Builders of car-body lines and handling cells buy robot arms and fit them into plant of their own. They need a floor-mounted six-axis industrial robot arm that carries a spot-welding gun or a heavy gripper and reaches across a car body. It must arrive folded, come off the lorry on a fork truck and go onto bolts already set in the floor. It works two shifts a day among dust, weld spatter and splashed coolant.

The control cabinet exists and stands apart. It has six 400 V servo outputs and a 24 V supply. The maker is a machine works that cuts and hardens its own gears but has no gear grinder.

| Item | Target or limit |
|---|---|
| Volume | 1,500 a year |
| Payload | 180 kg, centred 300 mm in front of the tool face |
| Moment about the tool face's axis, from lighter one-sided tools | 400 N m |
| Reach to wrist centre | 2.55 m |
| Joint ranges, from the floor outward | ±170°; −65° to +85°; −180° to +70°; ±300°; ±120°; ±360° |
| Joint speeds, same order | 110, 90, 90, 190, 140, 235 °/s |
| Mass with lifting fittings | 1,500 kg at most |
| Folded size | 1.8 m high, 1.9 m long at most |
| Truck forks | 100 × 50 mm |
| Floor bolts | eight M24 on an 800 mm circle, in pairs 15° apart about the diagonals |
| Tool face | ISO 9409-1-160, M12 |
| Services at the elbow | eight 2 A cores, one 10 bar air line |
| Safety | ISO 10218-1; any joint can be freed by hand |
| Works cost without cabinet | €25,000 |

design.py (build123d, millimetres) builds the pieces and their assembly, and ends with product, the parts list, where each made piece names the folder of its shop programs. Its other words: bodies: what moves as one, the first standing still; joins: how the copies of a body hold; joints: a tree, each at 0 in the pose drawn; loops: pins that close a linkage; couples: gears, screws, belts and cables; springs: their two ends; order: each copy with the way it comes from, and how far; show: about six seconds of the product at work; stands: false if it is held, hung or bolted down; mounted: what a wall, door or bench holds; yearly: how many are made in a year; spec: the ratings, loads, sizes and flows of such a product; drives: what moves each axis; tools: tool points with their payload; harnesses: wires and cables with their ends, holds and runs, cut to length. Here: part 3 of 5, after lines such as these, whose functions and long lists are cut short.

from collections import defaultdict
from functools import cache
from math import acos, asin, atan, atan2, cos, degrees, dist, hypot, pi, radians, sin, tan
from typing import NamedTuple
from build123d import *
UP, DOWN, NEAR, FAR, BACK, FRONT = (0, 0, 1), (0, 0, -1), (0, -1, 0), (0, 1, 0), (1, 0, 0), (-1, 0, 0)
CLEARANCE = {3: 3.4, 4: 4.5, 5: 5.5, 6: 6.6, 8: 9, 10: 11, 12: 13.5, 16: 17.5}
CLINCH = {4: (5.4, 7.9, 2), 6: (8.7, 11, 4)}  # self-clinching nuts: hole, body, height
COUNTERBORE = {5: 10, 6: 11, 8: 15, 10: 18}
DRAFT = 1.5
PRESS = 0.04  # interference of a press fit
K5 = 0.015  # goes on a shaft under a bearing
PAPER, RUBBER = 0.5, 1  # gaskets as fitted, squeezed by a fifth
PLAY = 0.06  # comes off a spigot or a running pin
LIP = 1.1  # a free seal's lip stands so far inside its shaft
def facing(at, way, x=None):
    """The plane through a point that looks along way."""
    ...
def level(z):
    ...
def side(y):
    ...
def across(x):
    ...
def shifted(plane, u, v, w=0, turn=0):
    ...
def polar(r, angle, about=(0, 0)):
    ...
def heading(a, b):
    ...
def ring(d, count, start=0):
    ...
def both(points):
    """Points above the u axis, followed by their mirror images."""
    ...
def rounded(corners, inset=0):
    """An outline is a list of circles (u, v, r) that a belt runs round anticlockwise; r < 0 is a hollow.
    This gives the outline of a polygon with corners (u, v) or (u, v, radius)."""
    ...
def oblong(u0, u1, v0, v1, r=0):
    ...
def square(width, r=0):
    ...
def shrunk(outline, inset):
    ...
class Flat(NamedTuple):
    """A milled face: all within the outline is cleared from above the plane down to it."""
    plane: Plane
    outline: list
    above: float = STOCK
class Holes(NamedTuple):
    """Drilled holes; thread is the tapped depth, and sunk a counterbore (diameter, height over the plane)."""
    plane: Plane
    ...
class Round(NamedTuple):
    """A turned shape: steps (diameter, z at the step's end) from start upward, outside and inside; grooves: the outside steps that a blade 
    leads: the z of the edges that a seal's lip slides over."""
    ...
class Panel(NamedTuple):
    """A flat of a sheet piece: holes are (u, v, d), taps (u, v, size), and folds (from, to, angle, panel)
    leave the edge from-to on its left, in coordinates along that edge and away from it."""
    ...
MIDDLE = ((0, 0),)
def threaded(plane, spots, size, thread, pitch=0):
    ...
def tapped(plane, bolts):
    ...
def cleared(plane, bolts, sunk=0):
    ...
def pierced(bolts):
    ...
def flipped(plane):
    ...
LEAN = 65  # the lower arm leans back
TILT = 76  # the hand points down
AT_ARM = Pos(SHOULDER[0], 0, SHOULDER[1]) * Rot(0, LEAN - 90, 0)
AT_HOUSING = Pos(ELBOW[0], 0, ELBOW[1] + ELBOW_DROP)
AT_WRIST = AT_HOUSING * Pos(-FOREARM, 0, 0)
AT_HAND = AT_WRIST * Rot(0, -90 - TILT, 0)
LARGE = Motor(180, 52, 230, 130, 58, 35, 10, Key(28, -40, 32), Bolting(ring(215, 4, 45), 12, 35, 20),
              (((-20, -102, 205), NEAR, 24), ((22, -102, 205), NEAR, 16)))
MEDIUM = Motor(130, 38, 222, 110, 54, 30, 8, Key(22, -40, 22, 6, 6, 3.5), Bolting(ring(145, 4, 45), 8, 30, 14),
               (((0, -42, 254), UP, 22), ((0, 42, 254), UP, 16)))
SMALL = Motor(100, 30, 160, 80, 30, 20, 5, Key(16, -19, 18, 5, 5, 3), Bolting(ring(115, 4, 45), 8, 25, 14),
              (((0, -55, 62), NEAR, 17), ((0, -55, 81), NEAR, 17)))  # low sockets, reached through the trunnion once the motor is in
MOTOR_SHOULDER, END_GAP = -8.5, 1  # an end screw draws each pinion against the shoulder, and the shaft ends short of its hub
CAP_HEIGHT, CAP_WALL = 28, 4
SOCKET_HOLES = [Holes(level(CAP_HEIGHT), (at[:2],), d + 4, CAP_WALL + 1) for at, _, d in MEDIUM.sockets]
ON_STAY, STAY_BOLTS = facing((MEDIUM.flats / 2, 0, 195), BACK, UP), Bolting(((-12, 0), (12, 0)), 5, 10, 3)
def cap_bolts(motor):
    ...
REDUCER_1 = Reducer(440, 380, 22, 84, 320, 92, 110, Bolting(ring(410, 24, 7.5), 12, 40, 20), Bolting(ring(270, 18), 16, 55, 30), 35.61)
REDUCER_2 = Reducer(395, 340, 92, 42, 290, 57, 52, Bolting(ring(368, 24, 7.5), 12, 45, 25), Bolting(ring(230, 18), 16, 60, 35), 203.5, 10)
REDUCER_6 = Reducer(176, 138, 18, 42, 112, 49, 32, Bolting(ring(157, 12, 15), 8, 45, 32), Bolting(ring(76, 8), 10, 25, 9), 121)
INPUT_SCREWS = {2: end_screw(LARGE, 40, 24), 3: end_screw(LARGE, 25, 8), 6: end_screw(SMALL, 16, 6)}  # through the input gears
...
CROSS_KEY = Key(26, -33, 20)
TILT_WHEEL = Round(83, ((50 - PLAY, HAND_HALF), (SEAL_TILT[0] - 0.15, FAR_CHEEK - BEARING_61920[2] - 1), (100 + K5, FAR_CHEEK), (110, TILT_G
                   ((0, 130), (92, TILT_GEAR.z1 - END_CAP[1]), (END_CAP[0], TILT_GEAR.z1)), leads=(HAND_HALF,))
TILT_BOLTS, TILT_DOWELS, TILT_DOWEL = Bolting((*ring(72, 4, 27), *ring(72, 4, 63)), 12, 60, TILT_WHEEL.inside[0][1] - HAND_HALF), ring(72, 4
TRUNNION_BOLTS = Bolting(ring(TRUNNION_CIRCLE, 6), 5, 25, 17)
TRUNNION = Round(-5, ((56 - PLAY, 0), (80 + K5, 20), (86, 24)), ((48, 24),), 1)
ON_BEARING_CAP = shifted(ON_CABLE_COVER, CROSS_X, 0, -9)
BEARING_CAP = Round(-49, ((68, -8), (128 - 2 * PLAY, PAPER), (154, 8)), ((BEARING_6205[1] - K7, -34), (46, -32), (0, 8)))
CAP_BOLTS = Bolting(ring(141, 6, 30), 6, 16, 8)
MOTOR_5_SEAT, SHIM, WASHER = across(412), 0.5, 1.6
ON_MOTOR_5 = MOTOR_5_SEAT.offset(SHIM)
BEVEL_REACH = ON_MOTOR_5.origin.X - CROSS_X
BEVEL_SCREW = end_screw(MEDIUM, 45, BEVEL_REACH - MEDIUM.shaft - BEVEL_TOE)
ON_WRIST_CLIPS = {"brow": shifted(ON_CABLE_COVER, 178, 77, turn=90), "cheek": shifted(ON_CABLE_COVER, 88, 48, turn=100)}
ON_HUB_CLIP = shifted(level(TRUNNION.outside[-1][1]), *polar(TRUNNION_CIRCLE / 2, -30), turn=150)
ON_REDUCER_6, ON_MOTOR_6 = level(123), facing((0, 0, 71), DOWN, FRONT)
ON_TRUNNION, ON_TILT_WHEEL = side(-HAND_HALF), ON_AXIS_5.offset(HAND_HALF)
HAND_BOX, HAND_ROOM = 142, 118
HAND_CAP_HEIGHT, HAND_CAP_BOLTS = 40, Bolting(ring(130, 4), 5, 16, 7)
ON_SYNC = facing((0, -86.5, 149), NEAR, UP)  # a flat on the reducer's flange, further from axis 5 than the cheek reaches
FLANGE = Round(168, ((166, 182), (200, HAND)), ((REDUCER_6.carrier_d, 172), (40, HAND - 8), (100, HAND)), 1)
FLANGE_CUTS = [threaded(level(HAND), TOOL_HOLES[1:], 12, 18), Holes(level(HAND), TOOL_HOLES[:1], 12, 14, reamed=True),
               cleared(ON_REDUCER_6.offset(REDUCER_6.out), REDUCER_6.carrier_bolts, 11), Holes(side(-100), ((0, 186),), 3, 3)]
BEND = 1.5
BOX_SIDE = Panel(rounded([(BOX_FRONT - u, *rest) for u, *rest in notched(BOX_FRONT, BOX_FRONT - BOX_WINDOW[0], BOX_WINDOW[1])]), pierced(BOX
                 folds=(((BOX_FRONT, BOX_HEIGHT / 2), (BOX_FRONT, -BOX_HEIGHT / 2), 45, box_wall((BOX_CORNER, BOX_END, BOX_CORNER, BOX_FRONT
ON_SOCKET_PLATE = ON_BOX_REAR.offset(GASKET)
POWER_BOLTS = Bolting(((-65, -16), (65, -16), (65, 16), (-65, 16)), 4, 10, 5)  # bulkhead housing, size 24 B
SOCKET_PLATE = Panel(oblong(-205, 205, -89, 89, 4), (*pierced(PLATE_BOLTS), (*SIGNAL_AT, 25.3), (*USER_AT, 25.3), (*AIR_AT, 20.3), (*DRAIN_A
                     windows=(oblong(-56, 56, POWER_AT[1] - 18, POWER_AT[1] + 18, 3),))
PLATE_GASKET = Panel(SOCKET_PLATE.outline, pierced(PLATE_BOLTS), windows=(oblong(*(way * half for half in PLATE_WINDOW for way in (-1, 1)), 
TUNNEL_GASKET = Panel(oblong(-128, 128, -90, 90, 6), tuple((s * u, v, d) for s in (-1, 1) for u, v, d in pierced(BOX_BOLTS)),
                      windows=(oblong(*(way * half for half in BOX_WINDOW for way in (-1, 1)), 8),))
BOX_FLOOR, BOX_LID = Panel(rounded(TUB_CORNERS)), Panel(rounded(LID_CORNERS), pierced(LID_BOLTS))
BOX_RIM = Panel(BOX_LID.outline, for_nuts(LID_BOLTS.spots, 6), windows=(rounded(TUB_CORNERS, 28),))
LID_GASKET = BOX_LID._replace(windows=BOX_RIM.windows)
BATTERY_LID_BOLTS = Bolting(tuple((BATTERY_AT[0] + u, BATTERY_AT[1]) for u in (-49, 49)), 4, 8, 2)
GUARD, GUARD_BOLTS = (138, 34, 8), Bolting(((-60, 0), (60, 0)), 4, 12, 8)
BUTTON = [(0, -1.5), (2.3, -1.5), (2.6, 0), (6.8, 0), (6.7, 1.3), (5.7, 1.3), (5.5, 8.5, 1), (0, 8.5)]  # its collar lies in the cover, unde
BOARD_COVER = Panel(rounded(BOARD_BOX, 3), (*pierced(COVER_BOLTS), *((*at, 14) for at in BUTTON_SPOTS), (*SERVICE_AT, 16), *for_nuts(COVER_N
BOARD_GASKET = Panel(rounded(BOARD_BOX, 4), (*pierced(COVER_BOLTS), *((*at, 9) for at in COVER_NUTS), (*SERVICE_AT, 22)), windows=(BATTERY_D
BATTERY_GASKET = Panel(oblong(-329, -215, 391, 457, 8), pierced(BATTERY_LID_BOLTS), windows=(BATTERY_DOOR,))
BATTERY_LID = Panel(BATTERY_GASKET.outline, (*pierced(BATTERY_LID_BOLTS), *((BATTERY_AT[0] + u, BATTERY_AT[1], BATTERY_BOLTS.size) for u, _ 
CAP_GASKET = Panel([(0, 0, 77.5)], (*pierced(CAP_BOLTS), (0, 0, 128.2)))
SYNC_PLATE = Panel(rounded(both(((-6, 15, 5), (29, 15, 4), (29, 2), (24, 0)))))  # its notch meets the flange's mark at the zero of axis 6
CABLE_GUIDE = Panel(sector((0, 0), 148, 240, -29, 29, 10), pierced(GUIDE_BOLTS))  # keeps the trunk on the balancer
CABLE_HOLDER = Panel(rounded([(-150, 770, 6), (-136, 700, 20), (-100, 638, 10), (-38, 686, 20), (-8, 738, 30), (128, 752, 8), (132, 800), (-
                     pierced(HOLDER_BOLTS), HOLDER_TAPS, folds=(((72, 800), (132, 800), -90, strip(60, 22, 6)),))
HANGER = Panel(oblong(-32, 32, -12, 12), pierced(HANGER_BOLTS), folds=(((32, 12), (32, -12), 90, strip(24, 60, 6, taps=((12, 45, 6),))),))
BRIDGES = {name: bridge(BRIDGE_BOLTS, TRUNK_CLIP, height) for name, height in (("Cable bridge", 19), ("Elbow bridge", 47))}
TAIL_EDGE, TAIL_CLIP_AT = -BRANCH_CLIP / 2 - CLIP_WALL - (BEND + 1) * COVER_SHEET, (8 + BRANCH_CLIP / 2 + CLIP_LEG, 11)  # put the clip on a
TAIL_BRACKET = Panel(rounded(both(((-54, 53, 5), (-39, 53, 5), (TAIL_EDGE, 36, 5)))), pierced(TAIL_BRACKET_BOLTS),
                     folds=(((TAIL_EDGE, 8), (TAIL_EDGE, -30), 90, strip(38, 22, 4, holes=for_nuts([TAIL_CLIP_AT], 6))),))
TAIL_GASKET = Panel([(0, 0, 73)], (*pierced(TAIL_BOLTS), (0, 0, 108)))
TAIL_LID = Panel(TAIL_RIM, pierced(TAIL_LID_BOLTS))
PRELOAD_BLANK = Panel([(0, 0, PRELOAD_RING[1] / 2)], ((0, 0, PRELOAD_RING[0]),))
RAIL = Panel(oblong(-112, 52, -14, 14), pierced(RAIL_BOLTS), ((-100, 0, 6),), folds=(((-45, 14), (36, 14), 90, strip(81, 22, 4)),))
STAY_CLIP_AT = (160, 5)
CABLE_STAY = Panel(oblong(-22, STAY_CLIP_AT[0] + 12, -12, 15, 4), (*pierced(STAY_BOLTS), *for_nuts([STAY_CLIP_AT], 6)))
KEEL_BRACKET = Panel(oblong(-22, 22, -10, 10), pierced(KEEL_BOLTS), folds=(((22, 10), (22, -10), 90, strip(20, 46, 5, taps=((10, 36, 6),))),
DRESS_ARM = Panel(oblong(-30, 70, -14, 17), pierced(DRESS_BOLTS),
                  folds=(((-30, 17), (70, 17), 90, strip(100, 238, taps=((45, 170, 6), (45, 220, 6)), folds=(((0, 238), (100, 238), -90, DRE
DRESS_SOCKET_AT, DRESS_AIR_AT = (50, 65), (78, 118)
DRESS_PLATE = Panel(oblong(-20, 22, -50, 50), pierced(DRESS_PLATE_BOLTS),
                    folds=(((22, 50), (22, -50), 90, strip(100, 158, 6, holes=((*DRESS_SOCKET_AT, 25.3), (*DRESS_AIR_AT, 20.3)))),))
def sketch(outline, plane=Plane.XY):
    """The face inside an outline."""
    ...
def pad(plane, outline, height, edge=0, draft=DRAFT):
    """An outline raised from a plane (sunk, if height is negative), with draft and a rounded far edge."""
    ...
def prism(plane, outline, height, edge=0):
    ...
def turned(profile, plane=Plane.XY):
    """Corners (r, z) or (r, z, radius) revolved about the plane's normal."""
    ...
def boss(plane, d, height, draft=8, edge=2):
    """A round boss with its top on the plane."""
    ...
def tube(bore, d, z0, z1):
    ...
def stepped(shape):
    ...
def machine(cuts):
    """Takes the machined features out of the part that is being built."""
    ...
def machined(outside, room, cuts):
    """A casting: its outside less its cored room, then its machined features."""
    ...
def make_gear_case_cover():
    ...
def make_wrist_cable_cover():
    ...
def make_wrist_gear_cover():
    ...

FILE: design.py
def octagon(motor, inset=0, r=8):
    a, b = motor.flats / 2, motor.flats / 2 - motor.corner
    return rounded(both(((a, b, r), (b, a, r), (-b, a, r), (-a, b, r))), inset)


def cap_shapes(outline, height, bolts, edge, draft, recess=10):
    """A die-cast motor cap's outside, with the holes that pins of the die form, and its room."""
    with BuildPart() as room:
        add(pad(level(-2), shrunk(outline, CAP_WALL), height - CAP_WALL + 2, edge - CAP_WALL + 1, draft))
        add([boss(facing((*spot, -3), DOWN), recess + 5, height + 3, 2, 0) for spot in bolts.spots], mode=Mode.SUBTRACT)
    with BuildPart() as outside:
        add(pad(level(0), outline, height, edge, draft))
        for z, d in ((bolts.grip, recess), (-1, CLEARANCE[bolts.size])):
            add([boss(facing((*spot, z), DOWN), d, height, 1.5, 0) for spot in bolts.spots], mode=Mode.SUBTRACT)
    return outside.part, room.part


def large_cap_shapes():
    return cap_shapes(octagon(LARGE, r=12), CAP_HEIGHT, cap_bolts(LARGE), 6, 2)


def medium_cap_shapes():
    return cap_shapes(octagon(MEDIUM, r=12), CAP_HEIGHT, cap_bolts(MEDIUM), 6, 2)


def hand_cap_shapes():
    return cap_shapes(square(HAND_BOX + 2, 35), HAND_CAP_HEIGHT, HAND_CAP_BOLTS, 16, 10, 15)


@cache
def make_large_motor_cap():
    return machined(*large_cap_shapes(), [])


@cache
def make_medium_motor_cap():
    return machined(*medium_cap_shapes(), SOCKET_HOLES)


def make_hand_cap():
    return machined(*hand_cap_shapes(), [])


def tail_box_shapes():
    """The box's outside and its room, with the rim on z = 0 and the floor on top."""
    with BuildPart() as room:
        add(pad(level(-2), shrunk(TAIL_BOX, CAP_WALL - 2 * tan(radians(DRAFT))), TAIL_HEIGHT - CAP_WALL + 2, 1.5))
        add(boss(level(TAIL_HEIGHT), TAIL_MOUTH, CAP_WALL + 1, 3, 0))
    with BuildPart() as outside:
        add(pad(level(0), TAIL_BOX, TAIL_HEIGHT, 3))
        add([pad(level(0), [(u, v, r), (0.9 * u, 0.9 * v, r + 3)], TAIL_EAR, 1) for u, v, r in TAIL_RIM])
        add([boss(facing((*spot, -1), DOWN), 3.2, TAIL_EAR + 2, 1, 0) for spot in TAIL_LID_BOLTS.spots], mode=Mode.SUBTRACT)
    return outside.part, room.part


@cache
def make_tail_box():
    return machined(*tail_box_shapes(), TAIL_CUTS)


# ---------------------------------------------------------------- gears and turned pieces

# The shop has no gear grinder, so each gear is hobbed thinner by BACKLASH, and by QUENCH times its radius for its growth and run-out in hardening.
# The meshes have 0.11 to 0.2 of backlash as cut and 0.02 at their tightest once hard; axes 4 and 5 have 4 and 6 minutes of play
BACKLASH, QUENCH = 0.025, 0.001


def flank(module, teeth, shift, backlash=BACKLASH):
    """Points (radius, degrees from the tooth's middle) up an involute flank, and the root radius."""
    pitch, pressure = module * teeth / 2, radians(20)
    base, root, tip = pitch * cos(pressure), pitch + module * (shift - 1.25), pitch + module * (shift + 1)
    half = (module * (pi / 2 + 2 * shift * tan(pressure)) - backlash) / (2 * pitch) + tan(pressure) - pressure
    low = max(base, root)
    radii = [low + (tip - low) * f for f in (0, 0.12, 0.35, 0.65, 1)]
    return [(r, degrees(half - tan(acos(base / r)) + acos(base / r))) for r in radii], root


def toothed(gear):
    """The ring of tooth gaps that the hob takes out."""
    points, root = flank(gear.module, gear.teeth, gear.shift, gear.backlash)
    step = 360 / gear.teeth
    with BuildPart() as gaps:
        with BuildSketch(level(gear.z0)):
            with BuildLine():
                sides = [polar(r, a) for r, a in points], [polar(r, step - a) for r, a in points]
                Spline(*sides[0])
                Spline(*sides[1])
                floor = [polar(root, points[0][1]), polar(root, step - points[0][1])] if points[0][0] > root + 0.01 else []
                Polyline(sides[0][0], *floor, sides[1][0])
                Polyline(sides[0][-1], polar(gear.tip_d / 2 + 2, step / 2), sides[1][-1])
            make_face()
        extrude(amount=gear.z1 - gear.z0, dir=UP)
    return [Rot(0, 0, k * step) * gaps.part for k in range(gear.teeth)]


def keyseat(key):
    reach, r = (key.length - key.width) / 2, (key.width - PRESS / 2) / 2
    return Flat(key.floor, [(-reach, 0, r), (reach, 0, r)], key.sunk)


def wheel_blank(gear, bore):
    return Round(gear.z0, ((gear.tip_d, gear.z1),), ((bore, gear.z1),))


def keyway(key, z0, z1):
    return prism(level(z0), oblong(0, key.roof, -key.width / 2, key.width / 2), z1 - z0)


def round_piece(shape, gear=None, key=None, cuts=()):
    """A turned piece with its keyway or keyseat, its holes and its teeth."""
    with BuildPart() as piece:
        add(stepped(shape))
        if key and shape.inside:
            add(keyway(key, shape.start, shape.inside[0][1]), mode=Mode.SUBTRACT)
        elif key:
            machine([keyseat(key)])
        machine(cuts)
        if gear:
            add(toothed(gear), mode=Mode.SUBTRACT)
    return piece.part


PINION_1_BLANK = Round(PINION_1.z0, ((PINION_1.tip_d, PINION_1.z1), (46, MOTOR_SHOULDER)), ((LARGE.key.shaft - PRESS / 2, MOTOR_SHOULDER),))
PINION_4_BLANK = Round(MOTOR_4_Z - MOTOR_SHOULDER, ((37, PINION_4.z0), (PINION_4.tip_d, PINION_4.z1)), ((MEDIUM.key.shaft - PRESS / 2, PINION_4.z1),))
WRIST_WHEEL_BLANK = Round(WRIST_WHEEL.z0, ((WRIST_WHEEL.tip_d, WRIST_WHEEL.z1),), (REGISTER, (51, WRIST_WHEEL.z1)))
TILT_WHEEL_CUTS = [cleared(level(HAND_HALF), TILT_BOLTS), dowelled(flipped(level(HAND_HALF)), TILT_DOWELS, *TILT_DOWEL)]
TRUNNION_CUTS = [cleared(level(0), TRUNNION_BOLTS, 7), tapped(ON_HUB_CLIP, CLIP_SCREW)]
SLEEVE_CUTS = [cleared(level(0), SLEEVE_BOLTS)]
BEARING_CAP_CUTS = [cleared(level(0), CAP_BOLTS)]


def make_axis_1_pinion():
    return round_piece(PINION_1_BLANK, PINION_1, LARGE.key)


def make_axis_4_pinion():
    return round_piece(PINION_4_BLANK, PINION_4, MEDIUM.key)


def make_first_wheel():
    return round_piece(wheel_blank(FIRST_WHEEL, FIRST_KEY.shaft), FIRST_WHEEL, FIRST_KEY)


def make_first_shaft():
    return round_piece(FIRST_SHAFT, FIRST_PINION, FIRST_KEY)


def make_second_wheel():
    return round_piece(wheel_blank(SECOND_WHEEL, SECOND_KEY.shaft), SECOND_WHEEL, SECOND_KEY)


def make_second_shaft():
    return round_piece(SECOND_SHAFT, SECOND_PINION, SECOND_KEY)


def make_tube_wheel():
    return round_piece(TUBE_WHEEL, TUBE_GEAR, TUBE_KEY)


def make_cross_shaft():
    return round_piece(CROSS_SHAFT, CROSS_PINION, CROSS_KEY)


def make_idler():
    return round_piece(IDLER, IDLER_GEAR)


def spline():
    return tube(0, SPLINE_D, WRIST_WHEEL.z0, WRIST_WHEEL.z1) - toothed(TILT_PINION)


def make_wrist_wheel():
    with BuildPart() as wheel:
        add(stepped(WRIST_WHEEL_BLANK))
        add(spline(), mode=Mode.SUBTRACT)
        add(toothed(WRIST_WHEEL), mode=Mode.SUBTRACT)
    return wheel.part


def make_tilt_shaft():
    return round_piece(TILT_SHAFT, TILT_PINION)


def make_tilt_wheel():
    return round_piece(TILT_WHEEL, TILT_GEAR, cuts=TILT_WHEEL_CUTS)


def make_trunnion():
    return round_piece(TRUNNION, cuts=TRUNNION_CUTS)


def make_bearing_cap():
    return round_piece(BEARING_CAP, cuts=BEARING_CAP_CUTS)


def make_tool_flange():
    return round_piece(FLANGE, cuts=FLANGE_CUTS)


def make_cable_sleeve():
    return round_piece(SLEEVE, cuts=SLEEVE_CUTS)


def make_stop_pin():
    return round_piece(STOP_PIN, cuts=STOP_PIN_CUTS)


def make_stop_sleeve():
    return make_ring(*STOP_SLEEVE)


def make_balancer_rod():
    return round_piece(ROD)


def make_piston():
    return round_piece(PISTON, cuts=PISTON_CUTS)


def pin_cuts(pin, d, plate):
    """A dimple for the set screw that keeps the pin in, and a thread to pull it out by."""
    return [Holes(crosswise(level(0), d / 2, plate / 2), MIDDLE, SET_SCREW[0] + 0.5, DIMPLE - 0.5), threaded(level(pin.outside[-1][1]), MIDDLE, SET_SCREW[0], SET_SCREW[1] + 3)]


PIVOT_PIN_CUTS, EYE_PIN_CUTS = pin_cuts(PIVOT_PIN, EAR_BORE, EAR_THICK), pin_cuts(EYE_PIN, BEARING_2206[0], FORK_THICK)
STOP_PIN_CUTS = pin_cuts(STOP_PIN, STOP_PIN_D, STOP_BOSS[1])


@cache
def make_pivot_pin():
    return round_piece(PIVOT_PIN, cuts=PIVOT_PIN_CUTS)


def make_eye_pin():
    return round_piece(EYE_PIN, cuts=EYE_PIN_CUTS)


def make_eye_spacer():
    return round_piece(EYE_SPACER)


def coil(outside, wire, *_):
    """The envelope of a spring as fitted"""
    with BuildPart() as spring:
        add(tube(outside - 2 * wire, outside, 0, SPRING_FITTED))
    return spring.part


def make_outer_spring():
    return coil(*OUTER_SPRING)


def make_inner_spring():
    return coil(*INNER_SPRING)


def make_core_spring():
    return coil(*CORE_SPRING)


def make_centre_spring():
    return coil(*CENTRE_SPRING)


# ---------------------------------------------------------------- blocks and sheet pieces

POCKET_FOOT_CUTS = [cleared(level(0), POCKET_BOLTS)]
MARK_CUTS = [cleared(level(0), MARK_BOLTS, MARK[2] - MARK_BOLTS.grip), dowelled(flipped(level(0)), MARK_DOWELS), gauged(across(MARK[0] / 2), (0, GAUGE_4 - ON_MARK.origin.Y), MARK[0] + 4)]
SHIM_PLATE = Panel(square(MEDIUM.flats - 2, 22), (*pierced(MEDIUM.bolts), (0, 0, MEDIUM.pilot + 1)))
GUARD_PLATE = Panel(oblong(-GUARD[0] / 2, GUARD[0] / 2, -GUARD[1] / 2, GUARD[1] / 2, 14), tuple((*at, 12) for at in BUTTONS))
GUARD_CUTS = [cleared(level(0), GUARD_BOLTS)]
DAMPER_CORNER, DAMPER_CUTS = 8, [cleared(level(0), DAMPER_BOLTS, ARM_DAMPER[2] - DAMPER_BOLTS.grip)]


def block(size, cuts):
    with BuildPart() as piece:
        Box(*size, align=(Align.CENTER, Align.CENTER, Align.MIN))
        machine(cuts)
    return piece.part


@cache
def make_pocket_foot():
    return block(POCKET_FOOT, POCKET_FOOT_CUTS)


def make_calibration_block():
    return block(MARK, MARK_CUTS)


def make_rest_pad():
    length, width, height = REST
    with BuildPart() as rest:
        add(pad(level(0), oblong(-length / 2, length / 2, -width / 2, width / 2, 7), height, 4, 4))
        with Locations(*((*spot, height) for spot in REST_BOLTS.spots)):
            CounterBoreHole(CLEARANCE[REST_BOLTS.size] / 2, COUNTERBORE[REST_BOLTS.size] / 2, height - REST_BOLTS.grip)
    return rest.part


@cache
def make_arm_damper():
    with BuildPart() as damper:
        with BuildSketch():
            RectangleRounded(*ARM_DAMPER[:2], DAMPER_CORNER)
        extrude(amount=ARM_DAMPER[2])
        machine(DAMPER_CUTS)
    return damper.part


def fold_start(fold):
    return Location((*fold[0], 0), heading(*fold[:2]))


def fold_end(fold, thickness):
    """Where the next panel lies on the one that it is folded from."""
    height = thickness * (1 + BEND if fold[2] > 0 else -BEND)
    return fold_start(fold) * Pos(0, 0, height) * Rot(fold[2], 0, 0) * Pos(0, 0, -height)


def blank(panel):
    """A panel's face, as the laser cuts it."""
    with BuildSketch() as flat:
        add(sketch(panel.outline))
        for window in (*panel.windows, *([(u, v, d / 2)] for u, v, d in panel.holes)):
            add(sketch(window), mode=Mode.SUBTRACT)
    return flat.sketch


def folded(panel, thickness):
    with BuildPart() as piece:
        extrude(blank(panel), thickness)
        for u, v, size in panel.taps:
            with Locations((u, v, thickness)):
                Hole(size / 2, thickness)
        for fold in panel.folds:
            width, angle = dist(*fold[:2]), fold[2]
            height = thickness * (1 + BEND if angle > 0 else -BEND)
            axis = Axis((0, 0, height), BACK if angle > 0 else FRONT).located(fold_start(fold))
            revolve(fold_start(fold) * sketch(oblong(0, width, 0, thickness), Plane.XZ), axis, abs(angle))
            add(fold_end(fold, thickness) * folded(fold[3], thickness))
    return piece.part


@cache
def make_fork_pocket():
    return folded(POCKET, POCKET_THICK)


@cache
def make_box_side():
    return folded(BOX_SIDE, BOX_SHEET)


def make_socket_plate():
    return folded(SOCKET_PLATE, BOX_SHEET)


def make_box_lid():
    return folded(BOX_LID, BOX_SHEET)


def make_box_floor():
    return folded(BOX_FLOOR, BOX_SHEET)


def make_box_rim():
    return folded(BOX_RIM, BOX_SHEET)


def make_lid_gasket():
    return folded(LID_GASKET, GASKET)


def make_plate_gasket():
    return folded(PLATE_GASKET, GASKET)


def make_tunnel_gasket():
    return folded(TUNNEL_GASKET, GASKET)


@cache
def make_sync_plate():
    with BuildPart() as plate:
        extrude(blank(SYNC_PLATE), SYNC_BOLTS.grip)
        with Locations(*((*spot, SYNC_BOLTS.grip) for spot in SYNC_BOLTS.spots)):
            CounterSinkHole(CLEARANCE[SYNC_BOLTS.size] / 2, SUNK_HEAD / 2, counter_sink_angle=90)
    return plate.part


def make_cable_guide():
    return folded(CABLE_GUIDE, COVER_SHEET)


def make_board_cover():
    return folded(BOARD_COVER, COVER_SHEET)


def make_board_gasket():
    return folded(BOARD_GASKET, GASKET)


def gasket_of(cover, thickness):
    """A flat gasket with the shape of the face that a cover stands on."""
    face = cover.faces().filter_by(Plane.XY).sort_by(Axis.Z)[0]
    with BuildPart() as gasket:
        extrude(Pos(0, 0, -face.center().Z) * face, thickness, dir=UP)
    return gasket.part


def make_gear_case_gasket():
    with BuildPart() as gasket:
        add(gasket_of(make_gear_case_cover(), PAPER))
        add(prism(level(0), rounded(CASE_LUG, -4), PAPER) - prism(level(0), GEAR_CASE, PAPER), mode=Mode.SUBTRACT)
    return gasket.part


def make_wrist_gear_gasket():
    return gasket_of(make_wrist_gear_cover(), PAPER)


def make_wrist_cable_gasket():
    return gasket_of(make_wrist_cable_cover(), RUBBER)


def make_large_cap_gasket():
    return gasket_of(make_large_motor_cap(), RUBBER)


def make_medium_cap_gasket():
    return gasket_of(make_medium_motor_cap(), RUBBER)


def make_hand_cap_gasket():
    return gasket_of(make_hand_cap(), RUBBER)


def make_bearing_cap_gasket():
    return folded(CAP_GASKET, PAPER)


def make_battery_gasket():
    return folded(BATTERY_GASKET, RUBBER)


def make_brake_button():
    with BuildPart() as button:
        add(turned(BUTTON))
    return button.part


def make_battery_lid():
    return folded(BATTERY_LID, BATTERY_LID_BOLTS.grip)


def make_button_guard():
    with BuildPart() as guard:
        add(folded(GUARD_PLATE, GUARD[2]))
        machine(GUARD_CUTS)
    return guard.part


def make_cable_holder():
    return folded(CABLE_HOLDER, BRACKET_SHEET)


def make_cable_hanger():
    return folded(HANGER, BRACKET_SHEET)


def make_cable_bridge():
    return folded(BRIDGES["Cable bridge"], BRACKET_SHEET)


def make_elbow_bridge():
    return folded(BRIDGES["Elbow bridge"], BRACKET_SHEET)


def make_tail_bracket():
    return folded(TAIL_BRACKET, COVER_SHEET)


def make_tail_lid():
    return folded(TAIL_LID, COVER_SHEET)


def make_tail_gasket():
    return folded(TAIL_GASKET, RUBBER)


def make_tail_lid_gasket():
    with BuildPart() as gasket:
        add(gasket_of(make_tail_box(), GASKET))
        machine([cleared(level(0), TAIL_LID_BOLTS)])
    return gasket.part


def make_preload_ring():
    return folded(PRELOAD_BLANK, PRELOAD_RING[2])


def make_cable_rail():
    return folded(RAIL, BRACKET_SHEET)


def make_cable_stay():
    return folded(CABLE_STAY, STAY_BOLTS.grip)


def make_keel_bracket():
    return folded(KEEL_BRACKET, KEEL_BOLTS.grip)


def make_dress_arm():
    return folded(DRESS_ARM, BRACKET_SHEET)


def make_dress_plate():
    return folded(DRESS_PLATE, BRACKET_SHEET)


def make_motor_shim():
    return folded(SHIM_PLATE, SHIM)


# ---------------------------------------------------------------- bought pieces, drawn simply to their sizes


def hexagon(flats, z0, z1):
    return prism(level(z0), rounded(ring(flats / cos(pi / 6), 6)), z1 - z0)


@cache
def make_screw(size, length):
    head, key = {3: (5.5, 2.5), 4: (7, 3), 5: (8.5, 4), 6: (10, 5), 8: (13, 6), 10: (16, 8), 12: (18, 10), 16: (24, 14)}[size]
    with BuildPart() as screw:
        add(stepped(Round(-length, ((size, 0), (head, size)), edge=size / 16)))
        add(hexagon(key, 0.45 * size, size), mode=Mode.SUBTRACT)
    return screw.part


def make_sunk_screw():
    _, size, length, _ = SYNC_BOLTS
    with BuildPart() as screw:
        add(turned([(0, -length), (size / 2, -length), (size / 2, (size - SUNK_HEAD) / 2), (SUNK_HEAD / 2, 0), (0, 0)]))
        add(hexagon(2, -1.3, 0), mode=Mode.SUBTRACT)
    return screw.part


@cache
def make_ring(bore, d, width):
    """A washer, bush, seal or pin."""
    with BuildPart() as piece:
        add(tube(bore, d, 0, width))
    return piece.part


@cache
def make_nut(size, flats, height):
    with BuildPart() as nut:
        add(hexagon(flats, 0, height))
        Hole(size / 2)
    return nut.part


def make_locknut():
    with BuildPart() as nut:
        add(tube(TUBE_THREAD[0], LOCKNUT[0], 0, LOCKNUT[1]))
        with PolarLocations(LOCKNUT[0] / 2, 4):
            Box(10, 12, 2 * LOCKNUT[1], mode=Mode.SUBTRACT)
    return nut.part


def make_tab_washer():
    (d, thickness), r = TAB_WASHER, TUBE_THREAD[0] / 2
    with BuildPart() as washer:
        add(tube(2 * r + 0.2, 138, 0, thickness))
        with PolarLocations(0, 18, 360 / 19, 360 * 18 / 19):
            add(prism(level(0), oblong(r + 5, d / 2, -5.5, 5.5), thickness))
        add(prism(level(0), oblong(r - 5, r + 15, -5.5, 5.5), thickness))
        add(prism(level(0), oblong(r + 13, r + 15, -5.5, 5.5), 10))
    return washer.part


def make_tube_key():
    return block((TUBE_KEY.length, TUBE_KEY.width, TUBE_KEY.height), [])


def make_guide_ring():
    with BuildPart() as band:
        add(make_ring(*GUIDE_RING))
        with Locations(Pos(GUIDE_RING[0] / 2, 0, GUIDE_RING[2] / 2) * Rot(45, 0, 0)):
            Box(30, 5, 40, mode=Mode.SUBTRACT)
    return band.part


def make_bush(bore, d, width):
    return make_ring(bore, d + PRESS, width)


def make_clinch_nut(size):
    shank, d, height = CLINCH[size]
    return round_piece(Round(-0.9, ((shank, 0), (d, height)), ((size, height),), 0))


def make_headless(d, length):
    """A set screw or a taper plug."""
    with BuildPart() as screw:
        add(stepped(Round(-length, ((d, 0),), edge=0.6)))
        add(hexagon(d / 2, -5, 0), mode=Mode.SUBTRACT)
    return screw.part


def make_grommet(bore, hole, length):
    """Its wall is an eighth thicker than the room for it."""
    wall = (hole - bore) / 2
    return round_piece(Round(-length, ((hole + wall / 4, 0), (hole + wall + 2, 2.5)), ((bore, 2.5),), min(wall / 5, 1)))


@cache
def make_oil_plug():
    with BuildPart() as plug:
        add(stepped(Round(-PLUG_LENGTH, ((PLUG_D, 0), (25, 4)))))
        add(hexagon(10, -3.5, 4), mode=Mode.SUBTRACT)
    return plug.part


@cache
def make_damper():
    with BuildPart() as damper:
        add(turned([(0, -BUFFER_STUD), (4, -BUFFER_STUD), (4, 0), (BUFFER_D / 2, 0), (BUFFER_D / 2, BUFFER_HEIGHT, 3), (0, BUFFER_HEIGHT)]))
    return damper.part


@cache
def make_standoff():
    with BuildPart() as standoff:
        add([hexagon(5.5, 0, STANDOFF), tube(0, 3, -6, 0)])
        add(tube(0, 3, STANDOFF - 7, STANDOFF), mode=Mode.SUBTRACT)
    return standoff.part


@cache
def make_key(length, width, height):
    with BuildPart() as key:
        with BuildSketch():
            SlotOverall(length - 0.2, width)
        extrude(amount=height)
    return key.part


@cache
def make_seal(bore, d, width, dust_lip=False):
    r, outer = bore / 2, d / 2
    heel = [(r + 1, 2.5), (r - 0.3, 0.8), (r - 0.3, 0)] if dust_lip else [(r + 1, 0)]
    with BuildPart() as seal:
        add(turned([*heel, (outer, 0), (outer, width), (outer - 2, width), (outer - 2, 2), (r + 2.5, 2), (r + 2.5, width - 1), (r, width - 1), (r - LIP, width - 2), (r - LIP, width - 3)]))
    return seal.part


def make_end_cap():
    d, width = END_CAP
    return round_piece(Round(0, ((d, width),), ((d - 5, width - 2), (0, width))))


@cache
def make_o_ring(d, cord):
    """d: the outside, a little over the bore that it seals."""
    with BuildPart() as seal:
        Torus((d - cord) / 2, cord / 2)
    return seal.part


@cache
def make_outer_ring(bore, d, width, taper=False):
    mid, ball = (bore + d) / 4, (d - bore) / 7
    with BuildPart() as outer:
        if taper:
            add(turned([(mid + 0.3 * ball, 0), (d / 2, 0), (d / 2, 0.8 * width), (mid + 1.1 * ball, 0.8 * width)]))
        else:
            add(tube(2 * mid + 1.2 * ball, d, 0, width))
            with Locations((0, 0, width / 2)):
                Torus(mid, ball + 0.05, mode=Mode.SUBTRACT)
    return outer.part


@cache
def make_inner_ring(bore, d, width, taper=False):
    """With the envelope of its balls or rollers"""
    mid, ball = (bore + d) / 4, (d - bore) / 7
    with BuildPart() as inner:
        if taper:
            add(turned([(bore / 2, 0), (mid - ball, 0), (mid - ball, 0.08 * width), (mid + 0.37 * ball, 0.08 * width), (mid + 1.09 * ball, 0.8 * width), (mid, width), (bore / 2, width)]))
        else:
            add(tube(bore, 2 * mid - 1.2 * ball, 0, width))
            with Locations((0, 0, width / 2)):
                Torus(mid, ball)
    return inner.part


def raceway(bore, d):
    return bore + (d - bore) / 4


@cache
def make_roller_outer_ring(bore, d, width):
    """With the envelope of its rollers"""
    rib = d - 0.3 * (d - bore)
    return round_piece(Round(0, ((d, width),), ((rib, 0.2 * width), (raceway(bore, d) + 0.04, 0.8 * width), (rib, width)), 0))


@cache
def make_roller_inner_ring(bore, d, width):
    return round_piece(Round(0, ((raceway(bore, d) + 3, 0.2 * width - 0.05), (raceway(bore, d), width)), ((bore, width),), 0))


def make_spherical_outer_ring(bore, d, width):
    """With its two seals"""
    with BuildPart() as outer:
        add(tube(0, d, 0, width))
        with Locations((0, 0, width / 2)):
            Sphere(0.44 * d + 0.05, mode=Mode.SUBTRACT)
        add([tube(ABUTMENT_2206 + 0.1, d - 2, z, z + 1) for z in (0.5, width - 1.5)])
    return outer.part


def make_spherical_inner_ring(bore, d, width):
    """With the envelope of its rollers"""
    with BuildPart() as inner:
        with Locations((0, 0, width / 2)):
            Sphere(0.44 * d)
            Cylinder(d / 2, width - 6, mode=Mode.INTERSECT)
            Cylinder(ABUTMENT_2206 / 2, width)
            Hole(bore / 2)
    return inner.part


def clip_centre(d):
    return Pos(-d / 2 - CLIP_LEG, 0, d / 2 + CLIP_WALL)


@cache
def make_clip(d):
    """A rubber-lined P-clip, with its screw hole at the origin and the bundle along y."""
    with BuildPart() as clip:
        add(prism(level(0), oblong(-d / 2 - CLIP_LEG - 1, 8, -CLIP_WIDTH / 2 + 1, CLIP_WIDTH / 2 - 1, 1), CLIP_SCREW.grip))
        with Locations(clip_centre(d) * Rot(90, 0, 0)):
            Cylinder(d / 2 + CLIP_WALL - 0.1, CLIP_WIDTH)
            Cylinder(d / 2, CLIP_WIDTH, mode=Mode.SUBTRACT)
        Hole(3.2)
    return clip.part


def motor_bore(motor):
    return round(0.82 * motor.flats)

@cache
def make_motor_housing(motor):
    journal, length = motor.journal, motor.length
    with BuildPart() as housing:
        add(prism(level(0), octagon(motor, r=4), length))
        add([prism(level(0), [(*spot, motor.bolts.size * 1.7)], length - 22) for spot in motor.bolts.spots], mode=Mode.SUBTRACT)
        add(prism(level(0), square(motor.flats, 20), motor.bolts.grip))
        add(stepped(Round(-8, ((motor.pilot - PLAY, -6), (motor.pilot - 3.4, -3), (motor.pilot - PLAY, 0)), edge=0.2)))
        for at, way, d in motor.sockets:
            add(prism(facing(at, way), [(0, 0, d / 2)], -(at[2] - length if way == UP else -at[1] - motor.flats / 2)))
        add(stepped(Round(-9, ((journal + 1, 4), (2 * journal, 18), (motor_bore(motor), length - 16), (2 * journal, length - 2), (journal - 6, length + 1)), edge=0)), mode=Mode.SUBTRACT)
        machine([cleared(level(0), motor.bolts), *motor_threads(motor)])
    return housing.part


def motor_threads(motor):
    return [tapped(level(motor.length), cap_bolts(motor))] * (motor != SMALL) + [tapped(ON_STAY, STAY_BOLTS)._replace(depth=9.5)] * (motor == MEDIUM)


@cache
def make_motor_stator(motor):
    with BuildPart() as stator:
        add(stepped(Round(22, ((motor_bore(motor) - 10, 36), (motor_bore(motor), motor.length - 68), (motor_bore(motor) - 10, motor.length - 54)), ((motor.flats / 2, motor.length - 54),), 2)))
    return stator.part


def shaft_threads(motor):
    return [threaded(facing((0, 0, -motor.shaft), DOWN), MIDDLE, motor.thread, 2.5 * motor.thread)]


@cache
def make_motor_rotor(motor):
    key, journal = motor.key, motor.journal - PLAY
    with BuildPart() as rotor:
        add(stepped(Round(-motor.shaft, ((key.shaft, MOTOR_SHOULDER), (journal, 36), (motor.flats / 2 - 1.6, motor.length - 68), (journal, motor.length - 3), (10, motor.length + 16)))))
        add(key.floor * make_key(key.length, key.width, key.height))
        machine(shaft_threads(motor))
    return rotor.part


@cache
def make_motor_brake(motor):
    with BuildPart() as brake:
        add(stepped(Round(motor.length - 50, ((0.7 * motor.flats, motor.length - 44), (0.6 * motor.flats, motor.length - 39), (0.7 * motor.flats, motor.length - 16)),
                          ((motor.journal + 0.4, motor.length - 16),))))
    return brake.part


def make_reducer_case(unit):
    flange = unit.case_bolts.grip
    with BuildPart() as case:
        add(stepped(Round(-unit.back, ((unit.body_d - PLAY, -14), (unit.body_d - 5, -10), (unit.body_d - PLAY, 0), (unit.flange_d, flange), (unit.body_d, unit.front)),
                          ((unit.carrier_d + 0.1, unit.front - 10), (unit.carrier_d + 18, unit.front)))))
        machine([cleared(level(0), unit.case_bolts), *case_threads(unit), *(Flat(cut.plane, square(70)) for cut in case_threads(unit))])
    return case.part


def case_threads(unit):
    return [tapped(shifted(ON_SYNC, -ON_REDUCER_6.origin.Z, 0), SYNC_BOLTS)] * (unit == REDUCER_6)


def carrier_threads(unit):
    return [tapped(level(unit.out), unit.carrier_bolts)]


def make_reducer_carrier(unit):
    """With its main bearings, lobed discs and cranks, of which only the three crank gears show."""
    hollow, r, back = unit == REDUCER_1, unit.carrier_d / 5, unit.back + unit.tail
    with BuildPart() as carrier:
        add(stepped(Round(-back, ((unit.carrier_d - PLAY, unit.out),), ((unit.bore, unit.out - 10), (unit.bore * hollow, unit.out)), 1)))
        if not hollow:
            with PolarLocations(r + unit.bore / 2 - 1.5, 3):
                add(stepped(Round(-back - 11, ((2 * r, -back - 2), (r / 2, -back)))))
        machine([*carrier_threads(unit), *[Holes(level(unit.out), from_below([DRAIN_1]), 10, unit.out + back)] * hollow])
    return carrier.part


def make_input_gear(unit, motor, screw):
    floor = -motor.shaft - END_GAP
    with BuildPart() as gear:
        add(stepped(Round(-motor.shaft - screw.grip, ((unit.bore - 4, MOTOR_SHOULDER),), ((CLEARANCE[screw.size], floor), (motor.key.shaft - PRESS / 2, MOTOR_SHOULDER)))))
        add(keyway(motor.key, floor, MOTOR_SHOULDER), mode=Mode.SUBTRACT)
    return gear.part


def make_centre_gear():
    seat = TURNTABLE_Z - ON_CENTRE_BEARING.origin.Z
    return round_piece(Round(seat - BEARING_61822[2], ((BEARING_61822[0] + K5, seat), (118, CENTRE_GEAR.z0), (CENTRE_GEAR.tip_d, CENTRE_GEAR.z1), (140, -REDUCER_1.back - 0.1), (REDUCER_1.bore - PLAY, 0)), ((103, 0),)), CENTRE_GEAR)


def bevel(teeth, mate, shift, hub, bore_from, key):
    """A straight bevel gear with its apex at the origin; hub is (diameter, end)."""
    cone, r = atan(teeth / mate), BEVEL_MODULE * teeth / 2
    inner = 1 - BEVEL_FACE * sin(cone) / r
    points, root = flank(BEVEL_MODULE, teeth / cos(cone), shift)
    points = points[::4] if teeth > mate else points  # the wheel's flanks are as good as flat
    half = [polar(root - 0.5, points[0][1]), *(polar(*p) for p in points)]
    section = [(u - r / cos(cone), v) for u, v in both(half)]
    drop = root - r / cos(cone)
    heel = (r + drop * cos(cone), r / tan(cone) - drop * sin(cone))
    with BuildPart() as tooth:
        loft([sketch(rounded([(u * f, v * f) for u, v in section]), facing((r * f, 0, r * f / tan(cone)), (sin(cone), 0, cos(cone)), (cos(cone), 0, -sin(cone)))) for f in (inner, 1)], ruled=True)
    front = bore_from if teeth > mate else BEVEL_TOE
    with BuildPart() as gear:
        add(turned([(0, front), (heel[0] * inner * (0.8 if teeth > mate else 0.95), front), (heel[0] * inner, heel[1] * inner + 0.01), heel, (heel[0] - 1, heel[1] + 3 + r / 8), (hub[0] / 2, heel[1] + 3 + r / 8), (hub[0] / 2, hub[1]), (0, hub[1])]))
        add([tube(0, key.shaft - PRESS / 2, bore_from - END_GAP, hub[1]), keyway(key, bore_from - END_GAP, hub[1])], mode=Mode.SUBTRACT)
        with PolarLocations(0, teeth):
            add(tooth.part)
    return gear.part


def make_bevel_pinion():
    with BuildPart() as pinion:
        add(bevel(*BEVEL_TEETH, BEVEL_SHIFT, (38, BEVEL_REACH + MOTOR_SHOULDER), BEVEL_REACH - MEDIUM.shaft, MEDIUM.key))
        add(tube(0, MEDIUM.thread + 0.4, 0, BEVEL_REACH), mode=Mode.SUBTRACT)
    return pinion.part


def make_bevel_wheel():
    return bevel(*BEVEL_TEETH[::-1], -BEVEL_SHIFT, (44, 48), 16, CROSS_KEY)


def make_battery():
    with BuildPart() as battery:
        add(prism(level(0), oblong(-37.5, 37.5, -8, 8, 4), BATTERY_BOLTS.grip))
        add(prism(level(0), oblong(-BATTERY[0] / 2, BATTERY[0] / 2, -BATTERY[1] / 2, BATTERY[1] / 2, 5), BATTERY[2], 3))
        machine([cleared(level(0), BATTERY_BOLTS)])
    return battery.part


def make_power_socket():
    with BuildPart() as socket:
        add(prism(level(0), oblong(-70, 70, -22, 22, 4), POWER_BOLTS.grip))
        add(prism(level(0), oblong(-59, 59, -21, 21, 5), 28))
        add(prism(level(0), oblong(-53, 53, -17, 17, 3), -14))
        add(prism(level(18), oblong(-55, 55, -18, 18, 3), 10), mode=Mode.SUBTRACT)
        machine([cleared(level(0), POWER_BOLTS)])
    return socket.part


@cache
def make_round_socket():
    return round_piece(Round(-14, ((25, 0), (32, 4), (23, 24)), ((0, 12), (19, 24))))


def make_tail_socket(size, d):
    """A panel socket for a plug of this size, with a thread d for its nut."""
    return round_piece(Round(-10, ((d, 0), (d + 4, 3), (size, 16)), ((0, 13), (size - 3, 16))))


@cache
def make_air_coupling():
    with BuildPart() as coupling:
        add([stepped(Round(-30, ((18, -14), (20, 0), (16, 14), (26, 36), (13, 52)), ((5, -14), (8, 52)))), hexagon(24, 0, 8) - tube(0, 8, 0, 8)])
    return coupling.part


def make_drain_elbow():
    reach, _, height = DRAIN_ELBOW
    arm = facing((0, 0, height), BACK)
    with BuildPart() as elbow:
        add([tube(0, DRAIN_THREAD, -11, 0), hexagon(19, 0, 6), prism(level(6), square(18, 3), height + 4, 2), prism(arm, [(0, 0, 8.5)], reach)])
        add([tube(0, 9, -11, height + 5), prism(arm, [(0, 0, 4)], reach)], mode=Mode.SUBTRACT)
    return elbow.part


def make_drain_coupling():
    with BuildPart() as coupling:
        add([stepped(Round(-30, ((18, -14), (20, 0), (22, 30)))), hexagon(24, 0, 8)])
        add(tube(0, 8, -30, 22), mode=Mode.SUBTRACT)
    return coupling.part


def make_gauge_bung():
    return round_piece(Round(-10, ((GAUGE_D + 0.6, 0), (12, 2))))


def make_user_connector():
    with BuildPart() as connector:
        add(stepped(Round(-14, ((25, 0), (72, 22), (66, 98), (44, 108), (34, 124)), edge=2)))
        with PolarLocations(36, 16):
            add(tube(0, 8, 26, 94), mode=Mode.SUBTRACT)
    return connector.part


def make_service_bung():
    return round_piece(Round(-1.8, ((18, 0), (16, COVER_SHEET), (25, COVER_SHEET + 9))))


# ---------------------------------------------------------------- circuit boards, bare


def make_measuring_board():
    w, h = MEASURING_BOARD
    return folded(Panel(oblong(-w / 2, w / 2, -h / 2, h / 2), tuple((*spot, 3.2) for spot in MEASURING_BOLTS.spots)), BOARD)


def make_brake_board():
    return folded(Panel(oblong(*BRAKE_BOARD), (*((*spot, 3.2) for spot in BRAKE_BOLTS.spots), *BRAKE_PEGS)), BOARD)


# ---------------------------------------------------------------- where each copy goes, in the order of assembly

PLACES, BODIES, JOINS, SCREWS = defaultdict(list), defaultdict(list, base=[]), [], {}


def fit(piece, body, *places, on=None, by="press"):
    """Lists copies of a piece on a body, joined to the copy on, and gives their names."""
    names = [f"{piece}-{len(PLACES[piece]) + k + 1}" for k in range(len(places))]
    PLACES[piece] += places
    BODIES[body] += names
    JOINS.extend([name, on, by] for name in names if on)
    return names


def out(place, sign=1):
    return [round(sign * v, 6) for v in place.z_axis.direction]


def spot(place, *offset):
    return [round(v, 3) for v in (place * Pos(*offset) if offset else place).position]


def put(names, way=None, travel=80):
    return {"put": names, "from": list(way), "travel": travel} if way else {"put": names}


def opened(names):
    """A band that is spread over its shaft and springs into its groove."""
    return {"put": names, "in_place": "opened"}


def group(name, steps, way, travel=300):
    return [{"group": name, "steps": steps}, put(["@" + name], way, travel)]


def screws(bolts, body, place, travel=0):
    name = f"Screw M{bolts.size}x{bolts.length}"
    SCREWS[name] = f"ISO4762 M{bolts.size}x{bolts.length}"
    return put(fit(name, body, *(place * Pos(*at, bolts.grip) for at in bolts.spots)), out(place), travel or bolts.length + 2)


def screwed(piece, bolts, body, place, travel=60):
    return [put(fit(piece, body, place), out(place), travel), screws(bolts, body, place)]


def each(piece, body, link, planes, travel=30):
    return [put(fit(piece, body, link * plane.location), out(link * plane.location), travel) for plane in planes]


def dowels(body, place, spots, host):
    return put(fit("Dowel", body, *(place * Pos(*at, -DOWEL_LENGTH / 2) for at in spots), on=host), out(place), 30)


def bearing(name, place, housing, shaft, way, travel=120):
    """housing and shaft: (body, copy) that the outer and the inner ring sit in."""
    return put([*fit(f"Bearing {name} outer ring", housing[0], place, on=housing[1]), *fit(f"Bearing {name} inner ring", shaft[0], place, on=shaft[1])], way, travel)


def outer_ring(body, place, host, way):
    """The outer ring and the rollers of an NJ205."""
    return put(fit("Bearing NJ205 outer ring", body, place, on=host), way)


def inner_ring(name, shaft, place):
    """A roller bearing's inner ring, with its rib on the shaft's shoulder."""
    return put(fit(f"Bearing {name} inner ring", shaft.lower(), place, on=shaft + "-1"), out(place), 200)


def keyed(key, body, place, shaft):
    seat = place * key.floor.location
    return put(fit(f"Key {key.width}x{key.height}x{key.length}", body, seat, on=shaft), out(seat), 12)


def meshed(turn, gear, at, mate, mate_at):
    """How far a gear's mate is turned, so that their teeth interleave."""
    way = heading(at, mate_at)
    return (way + 180 + (180 - (turn - way) * gear.teeth) / mate.teeth) % (360 / mate.teeth)


def servo(axis, size, motor, body, place, pinion, turn=0, bolts=None, more=()):
    """A motor is built up aside with its cap and its keyed pinion, which is warmed to slide on and screwed to the shoulder, and goes in along its shaft."""
    unit = [name for part in ("housing", "stator", "brake") for name in fit(f"{size} motor {part}", body, place)]
    unit += fit(f"{size} motor bearing", body, place * Pos(0, 0, 4), place * Pos(0, 0, motor.length - 16))
    unit += fit(f"{size} motor resolver", body, place * Pos(0, 0, motor.length)) + fit(f"{size} motor O-ring", body, place * Pos(0, 0, -4.5))
    rotor = fit(f"{size} motor rotor", f"rotor {axis}", place * Rot(0, 0, turn))
    steps = [put(unit + rotor), put(fit(pinion[0], f"rotor {axis}", pinion[1], on=rotor[0]), out(place, -1))]
    tip = place * Pos(0, 0, -motor.shaft) * OVER
    if axis in WASHER_SCREWS:
        steps += each(f"End washer M{motor.thread}", f"rotor {axis}", tip, [level(END_GAP)])
    steps.append(screws({**WASHER_SCREWS, **INPUT_SCREWS, 5: BEVEL_SCREW}[axis], f"rotor {axis}", tip))
    if motor != SMALL:
        steps += each(f"{size} cap gasket", body, place, [level(motor.length)], 50)
        steps += screwed(f"{size} motor cap", cap_bolts(motor), body, place * Pos(0, 0, motor.length + RUBBER))
        cap, top = steps[-2]["put"][0], motor.length + RUBBER + CAP_HEIGHT
        steps += [put(fit(f"Socket grommet {d}", body, place * Pos(*at[:2], top), on=cap), out(place), 15) for at, way, d in motor.sockets if way == UP]
    return [*group(f"motor {axis}", steps, out(place), 330), *more, screws(bolts or motor.bolts, body, place, 300)]


def reducer(axis, unit, fixed, turning, place, more=(), turn=0):
    names = fit(f"Reducer {axis} case", fixed, place) + fit(f"Reducer {axis} carrier", turning, place * Rot(0, 0, turn))
    names += fit(f"Reducer {axis} seal", fixed, place * Pos(0, 0, unit.front) * OVER) + fit(f"Reducer {axis} O-ring", fixed, place * Pos(0, 0, -12))
    return [put([*names, *more], out(place), 160), screws(unit.case_bolts, fixed, place)]


def sync_plate(body, place):
    return [put(fit("Sync plate", body, place), out(place), 30), put(fit("Sunk screw", body, *(place * Pos(*at, SYNC_BOLTS.grip) for at in SYNC_BOLTS.spots)), out(place), 10)]


def locked(body, place, d, plate):
    return each("Set screw", body, place, [crosswise(level(0), d / 2 - DIMPLE + SET_SCREW[1], plate / 2)], 45)


def pinned(piece, body, place, d, plate, travel):
    return [put(fit(piece, body, place), out(place), travel), *locked(body, place, d, plate)]


def clinched(size, body, place, spots, sheet):
    """Nuts under a sheet that lies on place."""
    return put(fit(f"Clinch nut M{size}", body, *(place * Pos(*at) * OVER for at in spots), on=sheet), out(place, -1), 4)


def flange_of(place, panel, thickness):
    return place * fold_end(panel.folds[0], thickness)


def board(piece, bolts, place):
    return [put(fit("Standoff", "frame", *(place * Pos(*at) for at in bolts.spots)), NEAR, 20), *screwed(piece, bolts, "frame", place * Pos(0, 0, STANDOFF), 200)]


def through_plate(piece, nut, body, place, thickness):
    return [put(fit(piece, body, place), out(place), 50), put(fit(nut, body, place * Pos(0, 0, -thickness) * OVER), out(place, -1), 35)]


OVER, HOME = Rot(180, 0, 0), Location()
AT_SEAM, AT_AXIS_5 = AT_HOUSING * SEAM.location, AT_WRIST * ON_AXIS_5.location
AT_EYE = AT_BALANCER * Pos(0, 0, dist(EYE, PIVOT))
AT_GEAR_COVER, AT_BEARING_CAP = AT_WRIST * ON_GEAR_COVER.location, AT_WRIST * ON_BEARING_CAP.location
AT_MOTOR = {1: ON_MOTOR_1.location, 2: ON_MOTOR_2.location, 3: AT_HOUSING * ON_MOTOR_3.location, 4: AT_HOUSING * ON_MOTOR_4.location,
            5: AT_WRIST * ON_MOTOR_5.location, 6: AT_HAND * ON_MOTOR_6.location}
TURN_1 = meshed(0, CENTRE_GEAR, (0, 0), PINION_1, tuple(ON_MOTOR_1.origin)) + 45
TURN_SECOND = meshed(0, TUBE_GEAR, (0, 0), SECOND_PINION, SECOND_AT)
TURN_FIRST = meshed(TURN_SECOND, SECOND_WHEEL, SECOND_AT, FIRST_PINION, FIRST_AT)
TURN_4 = meshed(TURN_FIRST, FIRST_WHEEL, FIRST_AT, PINION_4, MOTOR_4_AT)
TURN_TILT = meshed(-90 - TILT, TILT_GEAR, (0, 0), TILT_PINION, PINION_AT)
TURN_IDLER = meshed(TURN_TILT, WRIST_WHEEL, PINION_AT, IDLER_GEAR, IDLER_AT)
TURN_CROSS = meshed(TURN_IDLER, IDLER_GEAR, IDLER_AT, CROSS_PINION, (CROSS_X, 0))
TURN_5 = (TURN_CROSS * BEVEL_TEETH[1] - 180) / BEVEL_TEETH[0]
AT_FIRST, AT_SECOND = AT_SEAM * Location((*FIRST_AT, 0), TURN_FIRST), AT_SEAM * Location((*SECOND_AT, 0), TURN_SECOND)
AT_TILT_SHAFT, AT_IDLER, AT_CROSS = (AT_AXIS_5 * Location((*at, 0), turn) for at, turn in ((PINION_AT, TURN_TILT), (IDLER_AT, TURN_IDLER), ((CROSS_X, 0), TURN_CROSS)))
AT_SOCKETS = ON_SOCKET_PLATE.offset(BOX_SHEET).location
AT_COVER = side(BOARD_BOX_Y[0] - GASKET).location
AT_DRESS_ARM = AT_HOUSING * ON_DRESS_ARM.location
AT_DRESS_PLATE = flange_of(AT_DRESS_ARM, DRESS_ARM, BRACKET_SHEET) * Pos(45, 195, BRACKET_SHEET)
AT_DRESS_WALL = flange_of(AT_DRESS_PLATE, DRESS_PLATE, BRACKET_SHEET)
AT_USER_END, AT_AIR_END = AT_DRESS_WALL * Pos(*DRESS_SOCKET_AT, BRACKET_SHEET), AT_DRESS_WALL * Pos(*DRESS_AIR_AT) * OVER
AT_BRIDGES = [AT_ARM * plane.location for plane in ON_ARM_RIMS]
AT_RAIL, AT_KEEL, AT_STAY = AT_HOUSING * ON_RAIL.location, AT_SEAM * ON_KEEL.location, AT_MOTOR[5] * ON_STAY.location
AT_TAIL = AT_SEAM * ON_TAIL.location
AT_TAIL_RIM, AT_TAIL_BRACKET = AT_TAIL * Pos(0, 0, RUBBER + TAIL_HEIGHT), AT_TAIL * Pos(0, 0, TAIL_BOLTS.grip)
AT_TAIL_TAB = flange_of(AT_TAIL_BRACKET, TAIL_BRACKET, COVER_SHEET) * Pos(*TAIL_CLIP_AT)
AT_TAIL_SOCKETS = {name: AT_TAIL_RIM * OVER * plane.location for name, plane in ON_TAIL_SOCKETS.items()}


def tap_on(place, panel, height=0):
    return place * Pos(*panel.taps[0][:2], height)


CLIPS = {  # bundle, body, place
    "hanger": (BASE_CLIP, "base", tap_on(flange_of(ON_HANGER.location, HANGER, BRACKET_SHEET), HANGER.folds[0][3], BRACKET_SHEET) * Rot(0, 0, -90)),
    "neck": (BASE_CLIP, "frame", ON_NECK_CLIP.location),
    "holder": (TRUNK_CLIP, "frame", tap_on(side(HOLDER_Y).location, CABLE_HOLDER) * OVER),
    "balancer": (TRUNK_CLIP, "balancer", AT_BALANCER * CAN_LUGS[0].location),
    **{name: (TRUNK_CLIP, "lower arm", tap_on(flange_of(place, panel, BRACKET_SHEET), panel.folds[0][3]) * OVER) for name, place, panel in zip(("shoulder", "elbow"), AT_BRIDGES, BRIDGES.values())},
    "rail": (TRUNK_CLIP, "housing", tap_on(AT_RAIL, RAIL, BRACKET_SHEET) * Rot(0, 0, 180)),
    "keel": (BRANCH_CLIP, "housing", tap_on(flange_of(AT_KEEL, KEEL_BRACKET, KEEL_BOLTS.grip), KEEL_BRACKET.folds[0][3], KEEL_BOLTS.grip) * Rot(0, 0, 90)),
    "tail": (BRANCH_CLIP, "housing", AT_TAIL_TAB * OVER),
    "stay": (BRANCH_CLIP, "forearm", AT_STAY * Pos(*STAY_CLIP_AT) * OVER * Rot(0, 0, -90)),
    **{name: (HAND_CLIP, "forearm", AT_WRIST * plane.location) for name, plane in ON_WRIST_CLIPS.items()},
    "hub": (HAND_CLIP, "hand", AT_HAND * ON_TRUNNION.location * ON_HUB_CLIP.location),
}
CLIP_SCREW_LENGTHS = {**dict.fromkeys(("hanger", "holder", "shoulder", "elbow", "rail", "keel"), 8), "stay": 10, "tail": 10}  # in sheet
CLIP_COPIES = {}


def clipped(*names):
    steps = []
    for name in names:
        d, body, place = CLIPS[name]
        screw = CLIP_SCREW._replace(length=CLIP_SCREW_LENGTHS.get(name, CLIP_SCREW.length))
        CLIP_COPIES[name] = fit(f"Cable clip {d}", body, place)[0]
        steps += [put([CLIP_COPIES[name]], out(place), 12), screws(screw, body, place, d + 20 if body == "base" else 0)]
    return steps


def fork_pocket(k):
    (sx, sy), place = CORNERS[k], ON_POCKET_FEET[k].location
    upright = facing((sx * (POCKET_X + POCKET_THICK / 2), 0, FOOT_HEIGHT), (sy, 0, 0), (0, sy, 0)).offset(-POCKET_THICK / 2)
    plate = fit("Fork pocket", "base", upright.location)
    return [*group(f"fork pocket {k + 1}", [put(plate), put(fit("Pocket foot", "base", place, on=plate[0], by="weld"), (-sx, 0, 0))], (0, sy, 0)), screws(POCKET_BOLTS, "base", place)]


HOUSING, CASE_COVER, FOREARM_TUBE, WRIST_HOUSING = ("housing", "Arm housing-1"), ("housing", "Gear case cover-1"), ("forearm", "Forearm tube-1"), ("forearm", "Wrist housing-1")

AXIS_1 = [
    put(fit("Frame", "frame", HOME)),
    bearing("61822", OVER_CENTRE_BEARING.location, ("frame", "Frame-1"), ("centre gear", "Reducer 1 centre gear-1"), DOWN),
    *reducer(1, REDUCER_1, "frame", "base", ON_REDUCER_1.location, fit("Reducer 1 centre gear", "centre gear", ON_REDUCER_1.location)),
    *group("stop pin", [put(fit("Stop pin", "frame", ON_STOP_PIN.location)), put(fit("Stop sleeve", "frame", ON_STOP_PIN.location), UP, 190)], DOWN, 120),
    *locked("frame", ON_STOP_PIN.location, STOP_PIN_D, STOP_BOSS[1]),
    *group("base", [put(fit("Base", "base", HOME)), *each("Drain O-ring", "base", HOME, [DRAIN_SEAT.plane.offset(-DRAIN_SEAT.depth / 2)]), *each("Drain elbow", "base", HOME, [ON_DRAIN])], DOWN, 200),
    screws(REDUCER_1.carrier_bolts, "base", ON_REDUCER_1.offset(REDUCER_1.out).location),
    *group("cable sleeve", [put(fit("Cable sleeve", "base", BASE_CEILING.location)), opened(fit("Sleeve O-ring", "base", BASE_CEILING.offset(SLEEVE_GROOVE).location))], DOWN, 450),
    screws(SLEEVE_BOLTS, "base", BASE_CEILING.location),
    {"put": fit("Shaft seal 100", "frame", ON_SLEEVE_SEAL.location, on="Frame-1"), "path": [[0, 0, 35], [0, -300, 0]]},
    *screwed("Cable hanger", HANGER_BOLTS, "base", ON_HANGER.location, 200),
]

AXIS_2 = [
    *reducer(2, REDUCER_2, "frame", "lower arm", ON_REDUCER_2.location, turn=LEAN - 90),
    *group("lower arm", [put(fit("Lower arm", "lower arm", AT_ARM)), *(step for plane in ARM_DAMPERS for step in screwed("Arm damper", DAMPER_BOLTS, "lower arm", AT_ARM * plane.location, 20)),
                         *sync_plate("lower arm", AT_ARM * ON_ARM_PLATE.location),
                         *screwed("Rest pad", REST_BOLTS, "lower arm", AT_ARM * ON_REST.location)], FAR),
    screws(REDUCER_2.carrier_bolts, "lower arm", AT_ARM * ARM_SEAT_2.location),
    *servo(2, "Large", LARGE, "frame", AT_MOTOR[2], ("Reducer 2 input gear", AT_MOTOR[2])),
]
